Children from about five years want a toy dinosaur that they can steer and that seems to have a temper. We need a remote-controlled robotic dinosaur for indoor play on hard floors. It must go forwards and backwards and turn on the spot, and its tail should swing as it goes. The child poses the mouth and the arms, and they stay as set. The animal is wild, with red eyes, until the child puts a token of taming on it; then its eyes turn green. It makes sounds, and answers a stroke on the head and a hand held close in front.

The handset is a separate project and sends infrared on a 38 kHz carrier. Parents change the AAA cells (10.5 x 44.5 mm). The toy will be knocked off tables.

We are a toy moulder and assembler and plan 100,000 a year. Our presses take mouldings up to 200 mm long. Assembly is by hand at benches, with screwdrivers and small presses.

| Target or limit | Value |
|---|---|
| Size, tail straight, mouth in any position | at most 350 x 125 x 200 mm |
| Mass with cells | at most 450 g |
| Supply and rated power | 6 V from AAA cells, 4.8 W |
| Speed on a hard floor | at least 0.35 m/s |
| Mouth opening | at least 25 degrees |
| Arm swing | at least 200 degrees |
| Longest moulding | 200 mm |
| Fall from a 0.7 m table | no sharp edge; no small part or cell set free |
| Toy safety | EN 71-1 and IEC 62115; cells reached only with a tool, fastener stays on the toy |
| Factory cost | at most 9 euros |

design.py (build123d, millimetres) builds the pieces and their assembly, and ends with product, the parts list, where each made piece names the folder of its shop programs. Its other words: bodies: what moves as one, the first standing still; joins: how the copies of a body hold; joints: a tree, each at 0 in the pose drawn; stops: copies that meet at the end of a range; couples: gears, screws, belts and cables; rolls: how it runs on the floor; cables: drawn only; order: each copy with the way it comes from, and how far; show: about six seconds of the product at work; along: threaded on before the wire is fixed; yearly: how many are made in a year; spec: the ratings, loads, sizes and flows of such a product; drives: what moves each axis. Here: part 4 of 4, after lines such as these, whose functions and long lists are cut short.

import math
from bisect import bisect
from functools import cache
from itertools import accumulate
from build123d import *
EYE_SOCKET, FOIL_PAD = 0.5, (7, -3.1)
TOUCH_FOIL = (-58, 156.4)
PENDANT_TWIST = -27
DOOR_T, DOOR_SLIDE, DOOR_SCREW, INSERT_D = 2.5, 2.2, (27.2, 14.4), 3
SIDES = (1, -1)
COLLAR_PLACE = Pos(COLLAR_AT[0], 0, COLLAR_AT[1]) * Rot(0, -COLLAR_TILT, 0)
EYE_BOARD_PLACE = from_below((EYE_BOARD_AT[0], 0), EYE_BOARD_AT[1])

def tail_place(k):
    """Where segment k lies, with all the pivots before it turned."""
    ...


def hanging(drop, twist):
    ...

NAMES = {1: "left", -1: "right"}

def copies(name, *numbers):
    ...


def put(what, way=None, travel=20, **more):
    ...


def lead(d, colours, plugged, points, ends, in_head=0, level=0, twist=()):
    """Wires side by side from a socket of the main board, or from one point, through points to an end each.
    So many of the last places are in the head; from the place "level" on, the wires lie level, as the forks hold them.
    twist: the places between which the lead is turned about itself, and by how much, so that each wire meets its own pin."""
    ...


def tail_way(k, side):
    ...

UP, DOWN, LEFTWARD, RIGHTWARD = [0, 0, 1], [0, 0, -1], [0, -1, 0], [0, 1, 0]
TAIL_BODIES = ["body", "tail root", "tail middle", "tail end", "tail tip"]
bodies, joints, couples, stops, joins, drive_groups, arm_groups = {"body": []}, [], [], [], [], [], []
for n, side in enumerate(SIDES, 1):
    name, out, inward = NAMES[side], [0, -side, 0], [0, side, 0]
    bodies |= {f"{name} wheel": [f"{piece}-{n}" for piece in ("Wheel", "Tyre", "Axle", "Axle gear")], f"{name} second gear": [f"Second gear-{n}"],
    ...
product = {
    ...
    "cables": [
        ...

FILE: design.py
        # soldered to the foil before that is stuck in, and long enough to have the board outside the head
        *lead(0.6, ["yellow"], None, [(EYE_BOARD_PLACE * Pos(*FOIL_PAD)).position, (-56.5, 3.1, 153.3), (-62, 3.1, 153.6), (-73, 3.1, 152.3), (-84, 3.3, 152), (-88, 0, 152),
                                      (-84, -3.3, 152), (-73, -3.1, 152.3), (-64, -3.1, 154)], [(TOUCH_FOIL[0], -2, TOUCH_FOIL[1] - 0.1)], 10),
    ],
    "order": [
        *drive_groups, *arm_groups,
        *({"group": f"{end} fork", "steps": [put(f"{end.title()} fork-1"), put(f"Roller-{n}", DOWN, 12), put(f"Roller pin-{n}", LEFTWARD, 12)]}
          for n, end in enumerate(("front", "rear"), 1)),
        {"group": "chassis", "steps": [put("Base-1"), put("Door insert-1", DOWN, 6), put([*copies("Bridge contact", 1, 2, 3), "Plus contact-1", "Minus contact-1"], DOWN, 18),
                                       put("@left drive", LEFTWARD, 40), put("@right drive", RIGHTWARD, 40),
                                       put("Tie screw-1", LEFTWARD, 45), put("Tie screw-2", RIGHTWARD, 45), put("@left wheel", LEFTWARD, 12), put("@right wheel", RIGHTWARD, 12)]},
        {"group": "tail", "steps": [put("Tail root left-1"), put("Tail root right-1", tail_way(0, -1), 10), put(copies("Small screw", 5, 6), tail_way(0, -1), 25),
                                    *(put(f"{TAIL_BODIES[k + 1].capitalize()} {NAMES[side]}-1",
                                          path=[list(Vector(tail_way(k, side)) * 4), list((Vector(tail_way(k, side)) + tail_place(k).x_axis.direction) * 15)]) for k in (1, 2)
                                      for side in SIDES),
                                    put("Pivot screw-1", UP, 10), put("Tail tip-1", list(tail_place(3).x_axis.direction), 15), put("Tip screw-1", UP, 15)]},
        {"group": "head", "steps": [put("Head-1"), put("@left eye", LEFTWARD, 10), put("@right eye", RIGHTWARD, 10), put("Touch foil-1", DOWN, 45), put("Eye board-1", DOWN, 40),
                                    put(copies("Small screw", 1, 2), DOWN, 40), put("Palate-1", DOWN, 30), put(copies("Palate screw", 1, 2), DOWN, 30)]},
        {"group": "switch", "steps": [put(["Switch body-1", "Switch lever-1"]), put("Switch knob-1", [-1, 0, 0], 6)]},
        {"group": "collar", "steps": [put("Collar-1"), *(put(piece, list(COLLAR_PLACE.z_axis.direction), 7) for piece in ("Collar magnet-1", "Magnet lid-1")),
                                      *(put(f"Chain link-{k}", in_place="opened") for k in range(1, 6)),
                                      put("Pendant-1", path=[[0, 0, 3.2], list(hanging(0, PENDANT_TWIST).x_axis.direction * -8), [0, 0, -15]])]},
        {"group": "left leg", "steps": [put("Leg left-1"), put([f"Speaker {part}-1" for part in ("basket", "cone", "gasket", "terminals")], RIGHTWARD, 45)]},
        {"group": "right side", "steps": [put("Body right-1"), put("Receiver board-2", RIGHTWARD, 30), put("Small screw-4", RIGHTWARD, 30)]},
        put("Body left-1"), put("@left leg", LEFTWARD, 40), put(copies("Leg screw", 1, 2), RIGHTWARD, 35),
        put("Receiver board-1", LEFTWARD, 30), put("Small screw-3", LEFTWARD, 30),
        put("Main board-1", path=[[0, 12, 0], [0, 0, -8], [0, 30, 0]]), put(copies("Small screw", 7, 8), RIGHTWARD, 20), put("@switch", RIGHTWARD, 10),
        put(["Infrared emitter-1", "Reed switch-1"], RIGHTWARD, 10), put("@chassis", RIGHTWARD, 60), put("Body screw-7", LEFTWARD, 20),
        put("@tail", path=[[0, 3.5, 0], [40, 0, 0]]),
        put("Mouth plate-1", RIGHTWARD, 30),  # the leads are plugged into the main board now, and the head's is left out of the neck
        put("@right side", RIGHTWARD, 60), put(copies("Body screw", *range(1, 7)), RIGHTWARD, 40), put("Leg right-1", RIGHTWARD, 55), put(copies("Body screw", 8, 9), RIGHTWARD, 25),
        *(put(what, [0, -side, 0], 30) for n, side in enumerate(SIDES, 1) for what in (f"@{NAMES[side]} arm", f"Shin plug-{n}", f"Grille {NAMES[side]}-1")),
        put("Back cover-1", UP, 15), put("@head", UP, 45),
        *(put(what, [0, -side, 0], 15) for n, side in enumerate(SIDES, 1) for what in (f"@{NAMES[side]} cheek", f"Cap screw-{n}", f"Cheek plug-{n}")),
        put("@front fork", DOWN, 10), put("@rear fork", DOWN, 10), put(["Toes left-1", "Toes right-1"], DOWN, 22), put(copies("Spur", 1, 2), DOWN, 18),
        put(copies("Tab screw", *range(1, 11)), DOWN, 14),
        put(copies("Cell", 1, 2, 3, 4), DOWN, 15), put("Battery door-1", path=[[0, DOOR_SLIDE, 0], [0, 0, -10]]), put("Door screw-1", DOWN, 10),
        put("@collar", list(-COLLAR_PLACE.x_axis.direction), 45),
    ],
    # The wheels drive it and swing the tail; the head and the arms are set by hand
    "show": [
        {"light": True, "move": {"roll": 150, "chain": -3, "tail 1": 9, "tail 2": 30, "tail 3": 35, "tail 4": 10}, "seconds": 1.2},
        {"move": {"roll": 300, "chain": 8, "tail 1": -18, "tail 2": -10, "tail 3": -10, "tail 4": -42, "mouth": -14.5}, "seconds": 1.2},
        {"move": {"chain": -3, "mouth": 12, "left shoulder": 60, "right shoulder": 48, "tail 1": 9, "tail 2": 30, "tail 3": 35, "tail 4": 10}, "seconds": 1.2},
        {"move": {"roll": 150, "chain": 8, "mouth": -14.5, "left shoulder": -15, "right shoulder": -25, "tail 1": -18, "tail 2": -10, "tail 3": -10, "tail 4": -42},
         "seconds": 1.2},
        {"move": {"roll": 0, "chain": 0, "mouth": 0, "left shoulder": 0, "right shoulder": 0, "tail 1": 0, "tail 2": 0, "tail 3": 0, "tail 4": 0}, "seconds": 1.2},
    ],
    "spec": {"size": [300, 110, 170], "grams": 408, "volts": 6, "watts": 4.8},
}
